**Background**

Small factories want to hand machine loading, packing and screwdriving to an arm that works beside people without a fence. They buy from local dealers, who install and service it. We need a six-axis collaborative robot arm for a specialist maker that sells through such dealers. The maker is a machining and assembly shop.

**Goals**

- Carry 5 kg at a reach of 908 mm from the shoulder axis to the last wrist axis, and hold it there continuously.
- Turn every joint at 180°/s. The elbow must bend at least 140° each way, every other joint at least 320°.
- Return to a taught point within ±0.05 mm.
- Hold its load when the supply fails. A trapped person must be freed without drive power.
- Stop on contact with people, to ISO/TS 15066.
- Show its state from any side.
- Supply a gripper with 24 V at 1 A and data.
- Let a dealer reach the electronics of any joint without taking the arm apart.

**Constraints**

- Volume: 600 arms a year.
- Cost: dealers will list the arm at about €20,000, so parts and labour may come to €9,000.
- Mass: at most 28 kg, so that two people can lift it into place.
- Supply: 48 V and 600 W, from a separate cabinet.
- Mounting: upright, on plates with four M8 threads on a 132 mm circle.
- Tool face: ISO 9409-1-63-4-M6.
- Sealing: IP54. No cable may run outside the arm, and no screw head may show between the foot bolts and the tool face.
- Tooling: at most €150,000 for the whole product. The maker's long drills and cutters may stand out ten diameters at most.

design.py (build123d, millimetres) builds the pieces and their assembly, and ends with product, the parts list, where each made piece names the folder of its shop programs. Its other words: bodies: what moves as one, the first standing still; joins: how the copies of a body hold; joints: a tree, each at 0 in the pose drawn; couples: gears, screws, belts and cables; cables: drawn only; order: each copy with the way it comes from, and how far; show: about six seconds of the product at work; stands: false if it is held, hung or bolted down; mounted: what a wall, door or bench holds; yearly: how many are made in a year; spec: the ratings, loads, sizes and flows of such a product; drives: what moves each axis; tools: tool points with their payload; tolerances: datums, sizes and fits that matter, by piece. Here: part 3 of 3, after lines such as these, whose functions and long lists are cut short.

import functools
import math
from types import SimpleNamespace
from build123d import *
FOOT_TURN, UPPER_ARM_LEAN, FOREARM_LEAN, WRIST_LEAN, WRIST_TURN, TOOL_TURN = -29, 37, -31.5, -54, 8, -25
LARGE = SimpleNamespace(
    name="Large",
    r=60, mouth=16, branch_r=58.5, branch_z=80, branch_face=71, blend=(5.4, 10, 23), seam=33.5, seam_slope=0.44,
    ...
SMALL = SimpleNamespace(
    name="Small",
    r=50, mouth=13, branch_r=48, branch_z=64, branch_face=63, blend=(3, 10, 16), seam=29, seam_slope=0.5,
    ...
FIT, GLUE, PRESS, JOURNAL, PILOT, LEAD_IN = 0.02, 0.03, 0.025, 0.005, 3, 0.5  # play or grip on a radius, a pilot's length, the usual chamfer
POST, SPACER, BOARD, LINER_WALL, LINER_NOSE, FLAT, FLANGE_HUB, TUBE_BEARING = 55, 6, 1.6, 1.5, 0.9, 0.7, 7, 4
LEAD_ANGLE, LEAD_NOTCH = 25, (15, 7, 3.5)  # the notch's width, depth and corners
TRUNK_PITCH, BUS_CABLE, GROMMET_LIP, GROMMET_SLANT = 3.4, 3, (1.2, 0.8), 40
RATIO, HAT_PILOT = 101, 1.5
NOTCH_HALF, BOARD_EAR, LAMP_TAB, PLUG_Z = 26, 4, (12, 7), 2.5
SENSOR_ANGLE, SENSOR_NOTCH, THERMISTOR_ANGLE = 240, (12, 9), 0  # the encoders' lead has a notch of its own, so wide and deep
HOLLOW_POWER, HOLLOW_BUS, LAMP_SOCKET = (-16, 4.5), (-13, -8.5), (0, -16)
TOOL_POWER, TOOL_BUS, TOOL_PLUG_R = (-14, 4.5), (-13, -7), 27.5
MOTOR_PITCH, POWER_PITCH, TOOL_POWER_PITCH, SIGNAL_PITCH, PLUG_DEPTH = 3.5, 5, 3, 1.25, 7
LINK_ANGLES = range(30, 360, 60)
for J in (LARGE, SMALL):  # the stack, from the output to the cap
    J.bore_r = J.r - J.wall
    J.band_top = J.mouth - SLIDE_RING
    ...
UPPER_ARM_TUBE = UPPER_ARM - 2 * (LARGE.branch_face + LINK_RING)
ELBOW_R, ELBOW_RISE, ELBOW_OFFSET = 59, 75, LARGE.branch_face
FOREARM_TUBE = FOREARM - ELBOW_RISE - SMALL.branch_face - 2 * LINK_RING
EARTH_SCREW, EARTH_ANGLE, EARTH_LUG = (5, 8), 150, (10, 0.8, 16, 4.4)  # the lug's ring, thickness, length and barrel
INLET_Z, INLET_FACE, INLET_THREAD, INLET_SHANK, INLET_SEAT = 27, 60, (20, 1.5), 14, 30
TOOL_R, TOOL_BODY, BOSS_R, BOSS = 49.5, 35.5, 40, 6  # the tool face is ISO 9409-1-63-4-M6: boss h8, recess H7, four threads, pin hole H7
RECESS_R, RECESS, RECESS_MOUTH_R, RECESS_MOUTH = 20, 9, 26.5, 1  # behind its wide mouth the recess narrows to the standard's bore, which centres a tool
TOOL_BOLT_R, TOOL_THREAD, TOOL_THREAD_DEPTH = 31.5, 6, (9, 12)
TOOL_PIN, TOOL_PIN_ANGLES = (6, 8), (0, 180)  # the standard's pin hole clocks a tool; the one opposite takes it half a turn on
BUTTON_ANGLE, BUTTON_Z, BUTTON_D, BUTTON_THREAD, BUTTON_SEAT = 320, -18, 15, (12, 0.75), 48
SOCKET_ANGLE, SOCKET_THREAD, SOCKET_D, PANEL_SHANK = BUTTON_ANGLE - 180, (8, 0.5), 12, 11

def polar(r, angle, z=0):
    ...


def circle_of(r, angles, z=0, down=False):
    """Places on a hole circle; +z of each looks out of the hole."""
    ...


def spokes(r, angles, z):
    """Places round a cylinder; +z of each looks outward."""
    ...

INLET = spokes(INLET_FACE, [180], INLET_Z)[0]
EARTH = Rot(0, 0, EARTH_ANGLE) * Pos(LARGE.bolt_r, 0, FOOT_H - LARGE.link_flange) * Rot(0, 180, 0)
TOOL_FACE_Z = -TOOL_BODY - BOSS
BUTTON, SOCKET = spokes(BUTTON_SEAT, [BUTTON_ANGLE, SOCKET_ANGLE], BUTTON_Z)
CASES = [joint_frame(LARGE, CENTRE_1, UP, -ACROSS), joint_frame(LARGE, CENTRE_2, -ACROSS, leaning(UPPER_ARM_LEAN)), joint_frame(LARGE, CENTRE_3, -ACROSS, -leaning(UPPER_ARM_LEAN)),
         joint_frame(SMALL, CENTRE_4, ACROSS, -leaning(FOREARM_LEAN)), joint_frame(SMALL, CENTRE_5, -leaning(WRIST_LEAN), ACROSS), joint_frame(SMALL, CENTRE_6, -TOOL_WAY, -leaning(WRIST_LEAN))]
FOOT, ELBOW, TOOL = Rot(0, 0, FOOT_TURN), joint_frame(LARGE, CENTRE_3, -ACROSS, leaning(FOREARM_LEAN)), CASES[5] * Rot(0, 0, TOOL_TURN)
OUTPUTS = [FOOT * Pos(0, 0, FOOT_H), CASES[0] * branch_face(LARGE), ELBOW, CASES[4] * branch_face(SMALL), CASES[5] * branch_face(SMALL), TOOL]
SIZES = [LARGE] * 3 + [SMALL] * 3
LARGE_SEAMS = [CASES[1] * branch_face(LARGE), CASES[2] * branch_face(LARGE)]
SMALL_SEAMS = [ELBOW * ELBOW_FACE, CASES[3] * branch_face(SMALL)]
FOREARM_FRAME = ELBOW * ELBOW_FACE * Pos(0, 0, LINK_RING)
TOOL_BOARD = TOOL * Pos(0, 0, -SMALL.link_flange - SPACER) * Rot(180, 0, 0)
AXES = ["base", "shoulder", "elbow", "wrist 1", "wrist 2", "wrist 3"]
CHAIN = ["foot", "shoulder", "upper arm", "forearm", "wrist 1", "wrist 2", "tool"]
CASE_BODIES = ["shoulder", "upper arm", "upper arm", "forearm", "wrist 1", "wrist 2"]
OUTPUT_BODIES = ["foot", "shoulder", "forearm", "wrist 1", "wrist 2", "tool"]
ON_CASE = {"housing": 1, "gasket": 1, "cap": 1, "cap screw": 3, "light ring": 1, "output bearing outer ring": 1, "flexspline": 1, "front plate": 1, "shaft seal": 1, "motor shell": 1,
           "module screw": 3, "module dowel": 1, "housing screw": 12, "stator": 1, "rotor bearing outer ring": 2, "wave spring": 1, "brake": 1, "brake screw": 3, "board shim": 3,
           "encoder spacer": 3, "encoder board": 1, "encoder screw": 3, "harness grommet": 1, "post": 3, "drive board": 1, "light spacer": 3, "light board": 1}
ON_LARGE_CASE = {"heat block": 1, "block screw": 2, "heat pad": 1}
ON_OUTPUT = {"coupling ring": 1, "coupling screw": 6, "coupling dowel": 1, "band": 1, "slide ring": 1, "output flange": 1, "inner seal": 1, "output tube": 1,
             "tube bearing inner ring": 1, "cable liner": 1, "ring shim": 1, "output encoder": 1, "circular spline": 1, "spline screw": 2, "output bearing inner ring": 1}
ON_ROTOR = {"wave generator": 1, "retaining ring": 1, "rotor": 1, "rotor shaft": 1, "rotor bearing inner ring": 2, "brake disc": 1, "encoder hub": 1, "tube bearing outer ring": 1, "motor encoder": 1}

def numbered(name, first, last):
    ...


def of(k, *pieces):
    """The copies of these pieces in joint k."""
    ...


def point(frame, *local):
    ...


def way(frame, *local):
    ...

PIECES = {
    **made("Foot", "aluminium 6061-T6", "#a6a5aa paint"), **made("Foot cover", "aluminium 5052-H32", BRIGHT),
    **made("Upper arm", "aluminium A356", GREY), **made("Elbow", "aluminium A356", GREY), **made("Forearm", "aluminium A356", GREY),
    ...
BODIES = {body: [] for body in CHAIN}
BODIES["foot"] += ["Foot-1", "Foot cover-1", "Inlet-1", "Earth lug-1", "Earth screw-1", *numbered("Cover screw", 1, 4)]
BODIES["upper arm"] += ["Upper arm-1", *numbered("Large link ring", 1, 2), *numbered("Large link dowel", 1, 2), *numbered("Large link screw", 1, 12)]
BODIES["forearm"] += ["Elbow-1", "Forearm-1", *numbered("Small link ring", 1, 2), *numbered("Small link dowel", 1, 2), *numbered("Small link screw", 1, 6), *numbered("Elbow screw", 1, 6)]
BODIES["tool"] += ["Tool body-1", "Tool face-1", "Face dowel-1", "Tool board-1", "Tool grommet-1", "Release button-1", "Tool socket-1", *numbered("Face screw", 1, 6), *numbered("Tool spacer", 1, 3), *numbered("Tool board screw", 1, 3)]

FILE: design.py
JOINS = [["Tool grommet-1", "Tool board-1", "press"], ["Face dowel-1", "Tool face-1", "press"],
         *[[f"{size} link dowel-{n}", f"{size} link ring-{n}", "press"] for size in ("Large", "Small") for n in (1, 2)]]
JOINTS, ROTORS, COUPLES, DRIVES = [], [], [], []
# The controller's limits count from the upright arm, in which the harness lies untwisted. The elbow ends 4 degrees before the wrist, in its best pose, would meet the shoulder.
POSE = [-FOOT_TURN, UPPER_ARM_LEAN, FOREARM_LEAN - UPPER_ARM_LEAN, FOREARM_LEAN - WRIST_LEAN, -WRIST_TURN, TOOL_TURN]
RANGES = [[-limit - angle, limit - angle] for limit, angle in zip((360, 360, 158, 360, 360, 360), POSE)]

for k, axis in enumerate(AXES):
    J, rotor, line = SIZES[k], f"{axis} rotor", {"type": "hinge", "at": point(CASES[k], 0, 0, SIZES[k].race_z + 10), "axis": way(CASES[k], 0, 0, 1)}
    BODIES[CASE_BODIES[k]] += of(k, *ON_CASE)
    BODIES[OUTPUT_BODIES[k]] += of(k, *ON_OUTPUT, "output screw", "radial screw")
    BODIES[rotor] = of(k, *ON_ROTOR)
    JOINTS.append({"name": axis, "on": CHAIN[k], "moves": CHAIN[k + 1], **line, "range": RANGES[k]})
    ROTORS.append({"name": rotor, "on": CASE_BODIES[k], "moves": rotor, **line})
    # The flexspline is fixed in the housing, so the output turns the way the motor does; at base and shoulder it is the housing that moves.
    ratio, driven = (RATIO, "circular spline") if CASE_BODIES[k] == CHAIN[k] else (-RATIO, "flexspline")
    COUPLES.append({"follows": rotor, "drive": axis, "ratio": ratio, "between": of(k, "wave generator", driven), "unit": True})
    # The motors give 2.2 and 0.55 Nm, of which the rotor's seals and bearings take 0.18 and 0.14 at most. Through 101:1 at 70%, less 0.1 Nm for the band, that leaves 143 and 29 Nm.
    # At that load the large motor's air gap, 62.5 across and 22 long, carries 16 kPa and the small one's 13, which a shut housing bears for long.
    # 180 degrees a second is 3030 rpm at the motor. A brake holds 290 or 87 Nm at the joint, and slips before the gear would ratchet.
    DRIVES.append({"joint": axis, "by": of(k, "stator", "rotor"), "rated": 140 if J is LARGE else 28, "peak": 200 if J is LARGE else 54, "speed": 180, "brake": True})
    JOINS += [[*of(k, a, b), how] for a, b, how in (
        ("stator", "motor shell", "glue"), ("rotor", "rotor shaft", "glue"), ("motor encoder", "encoder hub", "glue"), ("output encoder", "output tube", "glue"), ("gasket", "housing", "glue"),
        ("wave generator", "rotor shaft", "glue"),  # a removable retaining compound takes up the flats' play
        ("output tube", "output flange", "press"), ("inner seal", "output flange", "press"), ("encoder hub", "rotor shaft", "press"),
        ("tube bearing outer ring", "encoder hub", "press"), ("shaft seal", "front plate", "press"), ("light ring", "cap", "press"),
        ("coupling dowel", "coupling ring", "press"), ("module dowel", "motor shell", "press"), ("harness grommet", "drive board", "press"))]
    JOINS += [[ring, *of(k, "rotor shaft"), "press"] for ring in of(k, "rotor bearing inner ring")]
    if J is LARGE:
        BODIES[CASE_BODIES[k]] += of(k, *ON_LARGE_CASE)
        JOINS.append([*of(k, "heat pad", "heat block"), "glue"])


# ---------------------------------------------------------------- order of assembly
# Screws go in with medium thread locker, but for the earth screw and those that hold boards and caps. The flanges round the gear's grease get liquid gasket.
# Each length of the trunk is a lead with plugs that pass the liner and the drive board's bore. It is plugged in on the coupling ring's side first,
# and is drawn up through the joint as that is plugged on; its upper plugs, the split grommet and the light board follow when the cap is due.
def put(copies, frame=None, travel=0):
    """The copies come in along the frame's z, from so far above or below their place."""
    if frame is None:
        return {"put": copies}
    return {"put": copies, "from": way(frame, 0, 0, math.copysign(1, travel)), "travel": abs(travel)}


def module_steps(k):
    """Motor, gear, brake and encoders become a module that can be run in on the bench.
    Both splines are piloted while they are round. With module and spline screws snug, the circular spline and the rotor shaft's seat are dialled in to the output bearing's axis,
    within 0.02 of run-out, and the screws are tightened; the wave generator slides in last, from the teeth's end, while the rotor is turned slowly.
    The encoder hub is pressed on while the shaft's nose still stands free on the anvil, and gets its code ring afterwards; the output tube then slides through its bearing.
    Each reading gap is gauged and shimmed to 0.4 within 0.05: first the motor ring's, under the board's spacers, then the output ring's, on the tube's end."""
    axis, case, inner, outer = AXES[k], CASES[k], of(k, "rotor bearing inner ring"), of(k, "rotor bearing outer ring")
    on = lambda travel, *pieces: put(of(k, *pieces), case, travel)
    cooling = [on(35, "heat block"), on(35, "block screw"), on(10, "heat pad")] if SIZES[k] is LARGE else []
    return [
        {"group": f"{axis} rotor", "steps": [put(of(k, "rotor shaft")), on(55, "rotor"), put([inner[1], outer[1]], case, 55), put([inner[0], outer[0]], case, -55)]},
        {"group": f"{axis} front plate", "steps": [put(of(k, "front plate")), on(-15, "shaft seal")]},
        {"group": f"{axis} output", "steps": [put(of(k, "output flange")), on(15, "inner seal"), on(25, "output tube"), on(125, "cable liner")]},
        {"group": f"{axis} encoder hub", "steps": [put(of(k, "encoder hub")), on(10, "tube bearing inner ring", "tube bearing outer ring")]},
        {"group": f"{axis} module", "steps": [
            put(of(k, "motor shell")), on(50, "module dowel"), on(-50, "wave spring"), on(-45, "stator"),
            put([f"@{axis} rotor"], case, -70), put([f"@{axis} front plate"], case, -50),
            on(-45, "flexspline"), on(-45, "output bearing inner ring", "output bearing outer ring"), on(-50, "module screw"), on(-20, "circular spline"), on(-20, "spline screw"),
            on(-20, "wave generator"), {"put": of(k, "retaining ring"), "in_place": "wound"},
            on(35, "brake", "brake disc"), on(35, "brake screw"), put([f"@{axis} encoder hub"], case, 25), on(10, "motor encoder"),
            put([f"@{axis} output"], case, -120), on(-35, "output screw"),
            on(25, "board shim"), on(25, "encoder spacer"), on(15, "encoder board"), on(15, "encoder screw"), on(15, "ring shim"), on(15, "output encoder"), *cooling]}]


def filling_steps(k):
    """The module goes into its housing at the mouth and is screwed down from the cap's side. The posts go through the ledge into it, and the drive board follows, with all its sockets on top."""
    on = lambda travel, *pieces: put(of(k, *pieces), CASES[k], travel)
    return [put([f"@{AXES[k]} module"], CASES[k], -120), on(120, "housing screw"), on(100, "post"), on(50, "drive board"), on(50, "light spacer")]


def coupling_steps(k):
    on = lambda travel, *pieces: put(of(k, *pieces), OUTPUTS[k], travel)
    return [on(30, "coupling ring"), on(35, "coupling dowel"), on(40, "coupling screw"), on(15, "slide ring")]


def plugging_steps(k, group):
    """Coupling ring and output flange go together, and the radial screws clamp them: 7 kN each at 6 Nm in a large joint, 4.2 kN at 2.9 Nm in a small one."""
    screws = [put([copy], OUTPUTS[k] * place, 40) for copy, place in zip(of(k, "radial screw"), spokes(0, SIZES[k].radial_angles, 0))]
    return [put([f"@{group}"], OUTPUTS[k], 40 if CASE_BODIES[k] == CHAIN[k + 1] else -40), *screws,
            {"put": of(k, "band"), "in_place": "opened"}]  # a closed ring: it waits stretched on the housing, and is pushed down over the screws


def seam_steps(k, n, seam, first_screw):
    """An empty housing goes onto its link. Four screws come in by the cap's end and two by the mouth; a straight driver with a ball end, leaning 18 degrees at most, reaches each the same way."""
    J, screws = SIZES[k], []
    for side in (1, -1):
        copies = [f"{J.name} link screw-{first_screw + m}" for m, angle in enumerate(LINK_ANGLES) if (polar(1, angle).X > -0.5) == (side > 0)]
        screws.append({"put": copies, "path": [way(seam, 0, 0, -J.branch_face), way(seam, side * J.branch_z, 0, 0)]})
    return [put([f"{J.name} link ring-{n}"], seam, -20), put([f"{J.name} link dowel-{n}"], seam, -25), put(of(k, "housing"), seam, -25), *screws]


def closing_steps(k):
    on = lambda travel, *pieces: put(of(k, *pieces), CASES[k], travel)
    return [{"put": of(k, "harness grommet"), "in_place": "opened"}, on(40, "light board"), on(70, "gasket"), on(70, "cap"), on(50, "cap screw"), on(30, "light ring")]


ORDER = [
    *[step for k in range(6) for step in module_steps(k)],
    {"group": "foot", "steps": [put(["Foot-1"]), put(["Inlet-1"], FOOT * INLET, 40), put(["Earth lug-1"], FOOT, -60), put(["Earth screw-1"], FOOT, -65),
                                *coupling_steps(0), put(["Foot cover-1"], FOOT, -15), put(numbered("Cover screw", 1, 4), FOOT, -20)]},
    {"group": "base joint", "steps": [put(of(0, "housing")), *filling_steps(0), *coupling_steps(1)]},
    {"group": "upper arm", "steps": [put(["Upper arm-1"]), *seam_steps(1, 1, LARGE_SEAMS[0], 1), *seam_steps(2, 2, LARGE_SEAMS[1], 7), *filling_steps(1), *filling_steps(2)]},
    {"group": "forearm", "steps": [put(["Elbow-1"]), put(["Small link ring-1"], FOREARM_FRAME, 20), put(["Small link dowel-1"], FOREARM_FRAME, 25), put(["Forearm-1"], FOREARM_FRAME, 25),
                                   put(numbered("Elbow screw", 1, 6), FOREARM_FRAME, FOREARM_TUBE + 25),  # on a magnetic bit holder, 300 long
                                   *seam_steps(3, 2, SMALL_SEAMS[1], 1), *filling_steps(3), *coupling_steps(2)]},
    {"group": "first wrist", "steps": [put(of(4, "housing")), *filling_steps(4), *coupling_steps(3)]},
    {"group": "second wrist", "steps": [put(of(5, "housing")), *filling_steps(5), *coupling_steps(4)]},
    {"group": "tool face", "steps": [put(["Tool face-1"]), put(["Face dowel-1"], TOOL, 15)]},
    {"group": "tool flange", "steps": [put(["Tool body-1"]), put(["Release button-1"], TOOL * BUTTON, 20), put(["Tool socket-1"], TOOL * SOCKET, 20), put(numbered("Tool spacer", 1, 3), TOOL, -45),
                                       put(["Tool board-1"], TOOL, -35), put(numbered("Tool board screw", 1, 3), TOOL, -35), {"put": ["Tool grommet-1"], "in_place": "opened"},
                                       put(["@tool face"], TOOL, -40), put(numbered("Face screw", 1, 6), TOOL, 45), *coupling_steps(5)]},
    put(["@foot"]),
    *[step for k, group in enumerate(["base joint", "upper arm", "forearm", "first wrist", "second wrist", "tool flange"]) for step in plugging_steps(k, group)],
    *[step for k in range(6) for step in closing_steps(k)],
]


# ---------------------------------------------------------------- cables
BEND = 9
ALONG_X, AGAINST_X, ALONG_Z, AGAINST_Z = (1, 0, 0), (-1, 0, 0), (0, 0, 1), (0, 0, -1)


def stations(body, frame, *marks):
    return [[body, point(frame, *place), way(frame, *Vector(*heading).normalized())] for place, heading in marks]


def backward(run):
    return [[body, place, [-v for v in heading]] for body, place, heading in reversed(run)]


def wire(d, colour, run):
    return {"d": d, "finish": f"{colour} plastic", "through": run}


def over_the_edge(body, frame, board_z, row, mouth):
    """Aslant through the grommet in the middle of a board, and into a socket that faces it."""
    slant, middle = polar(1, GROMMET_SLANT), board_z + BOARD / 2
    return stations(body, frame, ((BEND * (1 - slant.X), row, middle - BEND * slant.Y), ALONG_Z), ((0, row, middle), (-slant.Y, 0, slant.X)), ((*mouth, board_z + BOARD + PLUG_Z), AGAINST_X))


def up_the_hollow(k, row, mouth):
    """From the coupling face to the drive board; the three wires twist over the length of the liner, up to the grommet."""
    J, case = SIZES[k], CASES[k]
    half_way = (Vector(*way(case.inverse() * OUTPUTS[k], 0, -1, 0)) + Vector(0, 1, 0)).normalized() * row
    return [*stations(OUTPUT_BODIES[k], OUTPUTS[k], ((0, -row, 0), ALONG_Z)), *stations(CASE_BODIES[k], case, ((half_way.X, half_way.Y, J.rear_z - 25), ALONG_Z)),
            *over_the_edge(CASE_BODIES[k], case, J.drive_board_z, row, mouth)]


def out_by_the_branch(k, row, mouth):
    """From the drive board's notch down beside the motor, and round into the branch."""
    J, y = SIZES[k], mouth[1]
    return stations(CASE_BODIES[k], CASES[k], ((*mouth, J.plug_z), ALONG_X), ((J.riser_r - BEND, y, J.plug_z), ALONG_X), ((J.riser_r, y, J.plug_z - BEND), AGAINST_Z),
                    ((J.riser_r, row, J.branch_z + BEND), AGAINST_Z), ((J.riser_r + BEND, row, J.branch_z), ALONG_X))


def trunk(row, hollow_mouth, branch_mouths, tool_mouth):
    """One wire's seven lengths: from the inlet to the first drive board, from each to the next, and on to the tool board."""
    hollow = [up_the_hollow(k, row, hollow_mouth) for k in range(6)]
    branch = [out_by_the_branch(k, row, mouth) for k, mouth in enumerate(branch_mouths)]
    foot = stations("foot", FOOT, ((INLET_SHANK - INLET_FACE, -row, INLET_Z), ALONG_X), ((-25, -row, INLET_Z), ALONG_X), ((0, -row, INLET_Z + 25), ALONG_Z))
    upper_arm = stations("upper arm", LARGE_SEAMS[0], ((row, 0, UPPER_ARM_TUBE / 2), ALONG_Z))
    forearm = [*stations("forearm", ELBOW, ((ELBOW_RISE, -row, -ELBOW_OFFSET), ALONG_X)), *stations("forearm", FOREARM_FRAME, ((row, 0, FOREARM_TUBE / 2), ALONG_Z))]
    tool = over_the_edge("tool", TOOL_BOARD, 0, row, tool_mouth)
    return [foot + hollow[0], branch[0] + hollow[1], branch[1] + upper_arm + backward(branch[2]), backward(hollow[2]) + forearm + backward(branch[3]),
            backward(branch[4] + hollow[3]), backward(branch[5] + hollow[4]), backward(hollow[5]) + tool]


def out_of_the_stator(k, aside):
    """A lead that leaves the rear end turns, and passes the shell's notch and the brake's edge."""
    J = SIZES[k]
    start, edge = Vector(J.stator_r - 2.3 - J.lead / 2, aside, J.stator_z + J.stator), Vector(J.brake_r + 1.2 + J.lead / 2, aside, J.brake_z)
    return stations(CASE_BODIES[k], CASES[k] * Rot(0, 0, LEAD_ANGLE), (start, edge - start), (edge, edge - start))


def up_to_the_notch(k, d, angle, mouth):
    """A lead that rises beside the module and turns into its socket."""
    J, bend = SIZES[k], max(3.3 * d, 7)
    x = polar(J.riser_r, angle).X
    return stations(CASE_BODIES[k], CASES[k], ((x, mouth[1], J.plug_z - bend), ALONG_Z), ((x - bend, mouth[1], J.plug_z), AGAINST_X), ((*mouth, J.plug_z), AGAINST_X))


def contact(mouth, aside, depth=PLUG_DEPTH):
    """Where a lead ends, inside a socket that looks along +x."""
    return mouth[0] - depth, mouth[1] + aside


def joint_leads(k):
    J, body, case = SIZES[k], CASE_BODIES[k], CASES[k]
    brake_angle = math.degrees(math.asin(J.brake_socket[1] / J.riser_r))
    low, lamp_z = J.encoder_board_z + BOARD + PLUG_Z, J.tower_z + PLUG_Z
    loop_r, loop = J.sensor_notch_r + 3, (J.plug_z - low) / 2
    # Both sockets are on top of their boards and look the same way, so in this U each conductor joins like pins.
    sensors = stations(body, case * Rot(0, 0, SENSOR_ANGLE), ((J.sensor_r, 0, low), ALONG_X), ((loop_r, 0, low), ALONG_X), ((loop_r + loop, 0, low + loop), ALONG_Z),
                       ((loop_r, 0, J.plug_z), AGAINST_X), ((J.sensor_notch_r - 1, 0, J.plug_z), AGAINST_X))
    thermistor = [*out_of_the_stator(k, -2 * J.lead),
                  *stations(body, case * Rot(0, 0, THERMISTOR_ANGLE), ((J.sensor_r + 8, 0, low - 5), ALONG_Z), ((J.sensor_r + 3, 0, low), AGAINST_X), ((J.sensor_r, 0, low), AGAINST_X))]
    phase = lambda n: [*out_of_the_stator(k, 1.1 * n * J.lead), *up_to_the_notch(k, J.lead, LEAD_ANGLE, contact(J.motor_socket, n * MOTOR_PITCH))]
    brake = lambda y: [*stations(body, case * Rot(0, 0, brake_angle), ((J.brake_r, y, J.brake_z + 3), ALONG_X), ((J.riser_r - 7, y, J.brake_z + 3), ALONG_X), ((J.riser_r, y, J.brake_z + 10), ALONG_Z)),
                       *up_to_the_notch(k, 1, brake_angle, contact(J.brake_socket, y, 1))]
    lamp = lambda x: stations(body, case, ((x, LAMP_SOCKET[1], J.plug_z + 1.5), ALONG_Z), ((x, LAMP_SOCKET[1] - 6, lamp_z), (0, -1, 0)), ((x, LAMP_TAB[1] - J.lamp_bore_r - 1, lamp_z), (0, -1, 0)))
    pair = ((0.5, "red"), (-0.5, "black"))
    return [*[wire(J.lead, colour, phase(n)) for n, colour in ((1, "yellow"), (0, "green"), (-1, "blue"))],
            *[wire(1, colour, brake(n * SIGNAL_PITCH)) for n, colour in pair], *[wire(1, colour, lamp(LAMP_SOCKET[0] + n * SIGNAL_PITCH)) for n, colour in pair],
            wire(0.9, "white", sensors), wire(1.2, "white", thermistor)]


def earth_lead():
    _, _, length, barrel = EARTH_LUG
    return wire(LARGE.trunk, "green", [*stations("foot", FOOT, ((INLET_SHANK - INLET_FACE, 2 * TRUNK_PITCH, INLET_Z), ALONG_X), ((-22, 2 * TRUNK_PITCH + 1, INLET_Z), ALONG_X), ((-11, 8, INLET_Z + 11), ALONG_Z)),
                                       *stations("foot", FOOT * EARTH, ((length, 0, barrel / 2), AGAINST_X))])


def tool_lead(d, angle):
    return wire(d, "grey", stations("tool", TOOL * Rot(0, 0, angle), ((TOOL_PLUG_R, 0, -SMALL.link_flange - SPACER - BOARD - PLUG_Z), ALONG_X), ((BUTTON_SEAT - PANEL_SHANK, 0, BUTTON_Z), ALONG_X)))


# Rails   The cabinet sends four 48 V lines and the CAN bus to the inlet, and the trunk takes them from board to board.
#         Power (red and black, 1.5 mm2 up to wrist 1 and 0.75 beyond): 12.5 A at most, 600 W. The cabinet's brake chopper is on the arm's side of its contactor, and holds 54 V.
#         A grey lead of five cores has the bus and the other three: logic, 0.3 A, always on; enable, 0.06 A; brakes, 0.9 A.
#         From logic each drive board makes 12 V (lamps), 5 V (encoders) and 3.3 V (controller, bus); from enable alone it makes its gate drivers' 12 V.
#         Behind a 1 A fuse the tool board makes 24 V, 1 A (tool socket) from power, and from that 3.3 V, 0.1 A.
# Earth   A green lead of 1.5 mm2 runs from the inlet to a screw of its own in the foot.
# Motors  A three-phase bridge on the joint's drive board, 22 A peak in a large joint and 7 A in a small one; yellow, green and blue leads of 1.5 and 0.5 mm2.
#         Hybrid capacitors and ceramics take its ripple, 6.5 or 2.3 A at rated torque. Thermistors in the winding and at the bridge lower the current when these get hot.
# Brakes  48 V coils of 0.17 and 0.13 A on the brake line, each with a 0.25 A fuse, a switch that is read back, and a Zener clamp for a fast drop; a red and a black lead.
#         Without current they close. To free a person the cabinet gives the brake line alone, while its release button is held, and one brake at a time is opened, in short pulses.
#         A 48 V battery of 2 Ah in the cabinet feeds the brake and logic lines and the cabinet's own controller when the mains fail.
# Sensors Two nonius chips on the encoder board read the motor's and the output's ring to 18 bits, absolute within a turn. A flat lead of eight cores takes their SPI
#         and the winding's thermistor to the drive board. The controller notes each quarter turn of the joint in a FRAM as it passes, so no loss of supply loses a turn.
#         Three shunts on each drive board, each read by a Kelvin pair of tracks, measure the phase currents, from which the controller feels a collision.
# Lamps   Nine LEDs in three strings on the light board, switched from 12 V on the drive board; a red and a black lead.
# Tool    The release button and the M8 socket (24 V, RS-485, one input, one output) each have a grey lead to the tool board.
#         There a TVS array clamps the two RS-485 lines.
# Stop    The stop button is on the cabinet, whose two channels open power, enable and brakes. No motor can feed the last two, so the bridges go dead
#         and the brakes close whatever a joint's controller does.
CABLES = [
    *[wire((LARGE if n < 4 else SMALL).trunk, colour, run) for colour, row, side in (("red", TRUNK_PITCH, 0.5), ("black", 0, -0.5))
      for n, run in enumerate(trunk(row, contact(HOLLOW_POWER, side * POWER_PITCH), [contact(J.branch_power, side * POWER_PITCH) for J in SIZES], contact(TOOL_POWER, side * TOOL_POWER_PITCH)))],
    *[wire(BUS_CABLE, "grey", run) for run in trunk(-TRUNK_PITCH, contact(HOLLOW_BUS, 0, 3), [J.branch_bus for J in SIZES], contact(TOOL_BUS, 0, 3))],
    *[lead for k in range(6) for lead in joint_leads(k)],
    earth_lead(), tool_lead(2, BUTTON_ANGLE), tool_lead(3, SOCKET_ANGLE),
]


def press_fits(J):
    """Only their grip holds the output tube and the encoder hub, and with them the two code rings: H7 bores on h6 seats."""
    tube_z, hub_z = J.tube_z + FLANGE_HUB / 2, (J.encoder_hub_z + J.tube_bearing_z) / 2
    seats = (("output flange", J.tube_seat_r, tube_z, "H7"), ("output tube", J.tube_seat_r + PRESS, tube_z, "h6"),
             ("encoder hub", J.end_r, hub_z, "H7"), ("rotor shaft", J.end_r + PRESS, hub_z, "h6"))
    return {f"{J.name} {piece}": {"general": "ISO 2768-mK", "features": [{"at": point(Pos(), r, 0, z), "size": size}]} for piece, r, z, size in seats}


product = {
    "name": "Six-axis collaborative robot arm, 5 kg",
    "yearly": 600,
    "pieces": PIECES,
    "bodies": BODIES,
    "joins": JOINS,
    "joints": JOINTS + ROTORS,
    "couples": COUPLES,
    "drives": DRIVES,
    "tools": [{"on": "Tool face-1", "at": point(TOOL, 0, 0, TOOL_FACE_Z), "payload_kg": 5}],
    "cables": CABLES,
    "order": ORDER,
    "show": [
        {"move": {"shoulder": -70, "elbow": -25, "wrist 1": -59, "wrist 2": WRIST_TURN}, "seconds": 1.3},
        {"move": {"shoulder": -45, "elbow": -15, "wrist 1": -24}, "seconds": 0.7},
        {"move": {"base": 110, "wrist 2": 50, "wrist 3": 360}, "seconds": 2.1},
        {"move": {"shoulder": -70, "elbow": -25, "wrist 1": -59, "wrist 2": WRIST_TURN}, "seconds": 0.9},
        {"move": {axis: 0 for axis in AXES}, "seconds": 2.1}],
    "stands": False,
    "mounted": ["Foot-1"],
    "tolerances": {"Tool face": {"general": "ISO 2768-mK", "features": [  # the fits of ISO 9409-1-63-4-M6
        {"at": [0, BOSS_R, TOOL_FACE_Z + BOSS / 2], "size": "h8"},
        {"at": [0, RECESS_R, TOOL_FACE_Z + RECESS / 2], "size": "H7"},
        *[{"at": point(place, 0, 0, 0), "size": "H7"} for place in circle_of(TOOL_BOLT_R, TOOL_PIN_ANGLES, TOOL_FACE_Z + TOOL_PIN[1] / 2)]]},
        **press_fits(LARGE), **press_fits(SMALL)},
    "spec": {"grams": 22300, "volts": 48, "watts": 600, "ip": 54, "mates": [["Tool face-1", "PCD 63"], ["Foot-1", "PCD 132"]]},
}
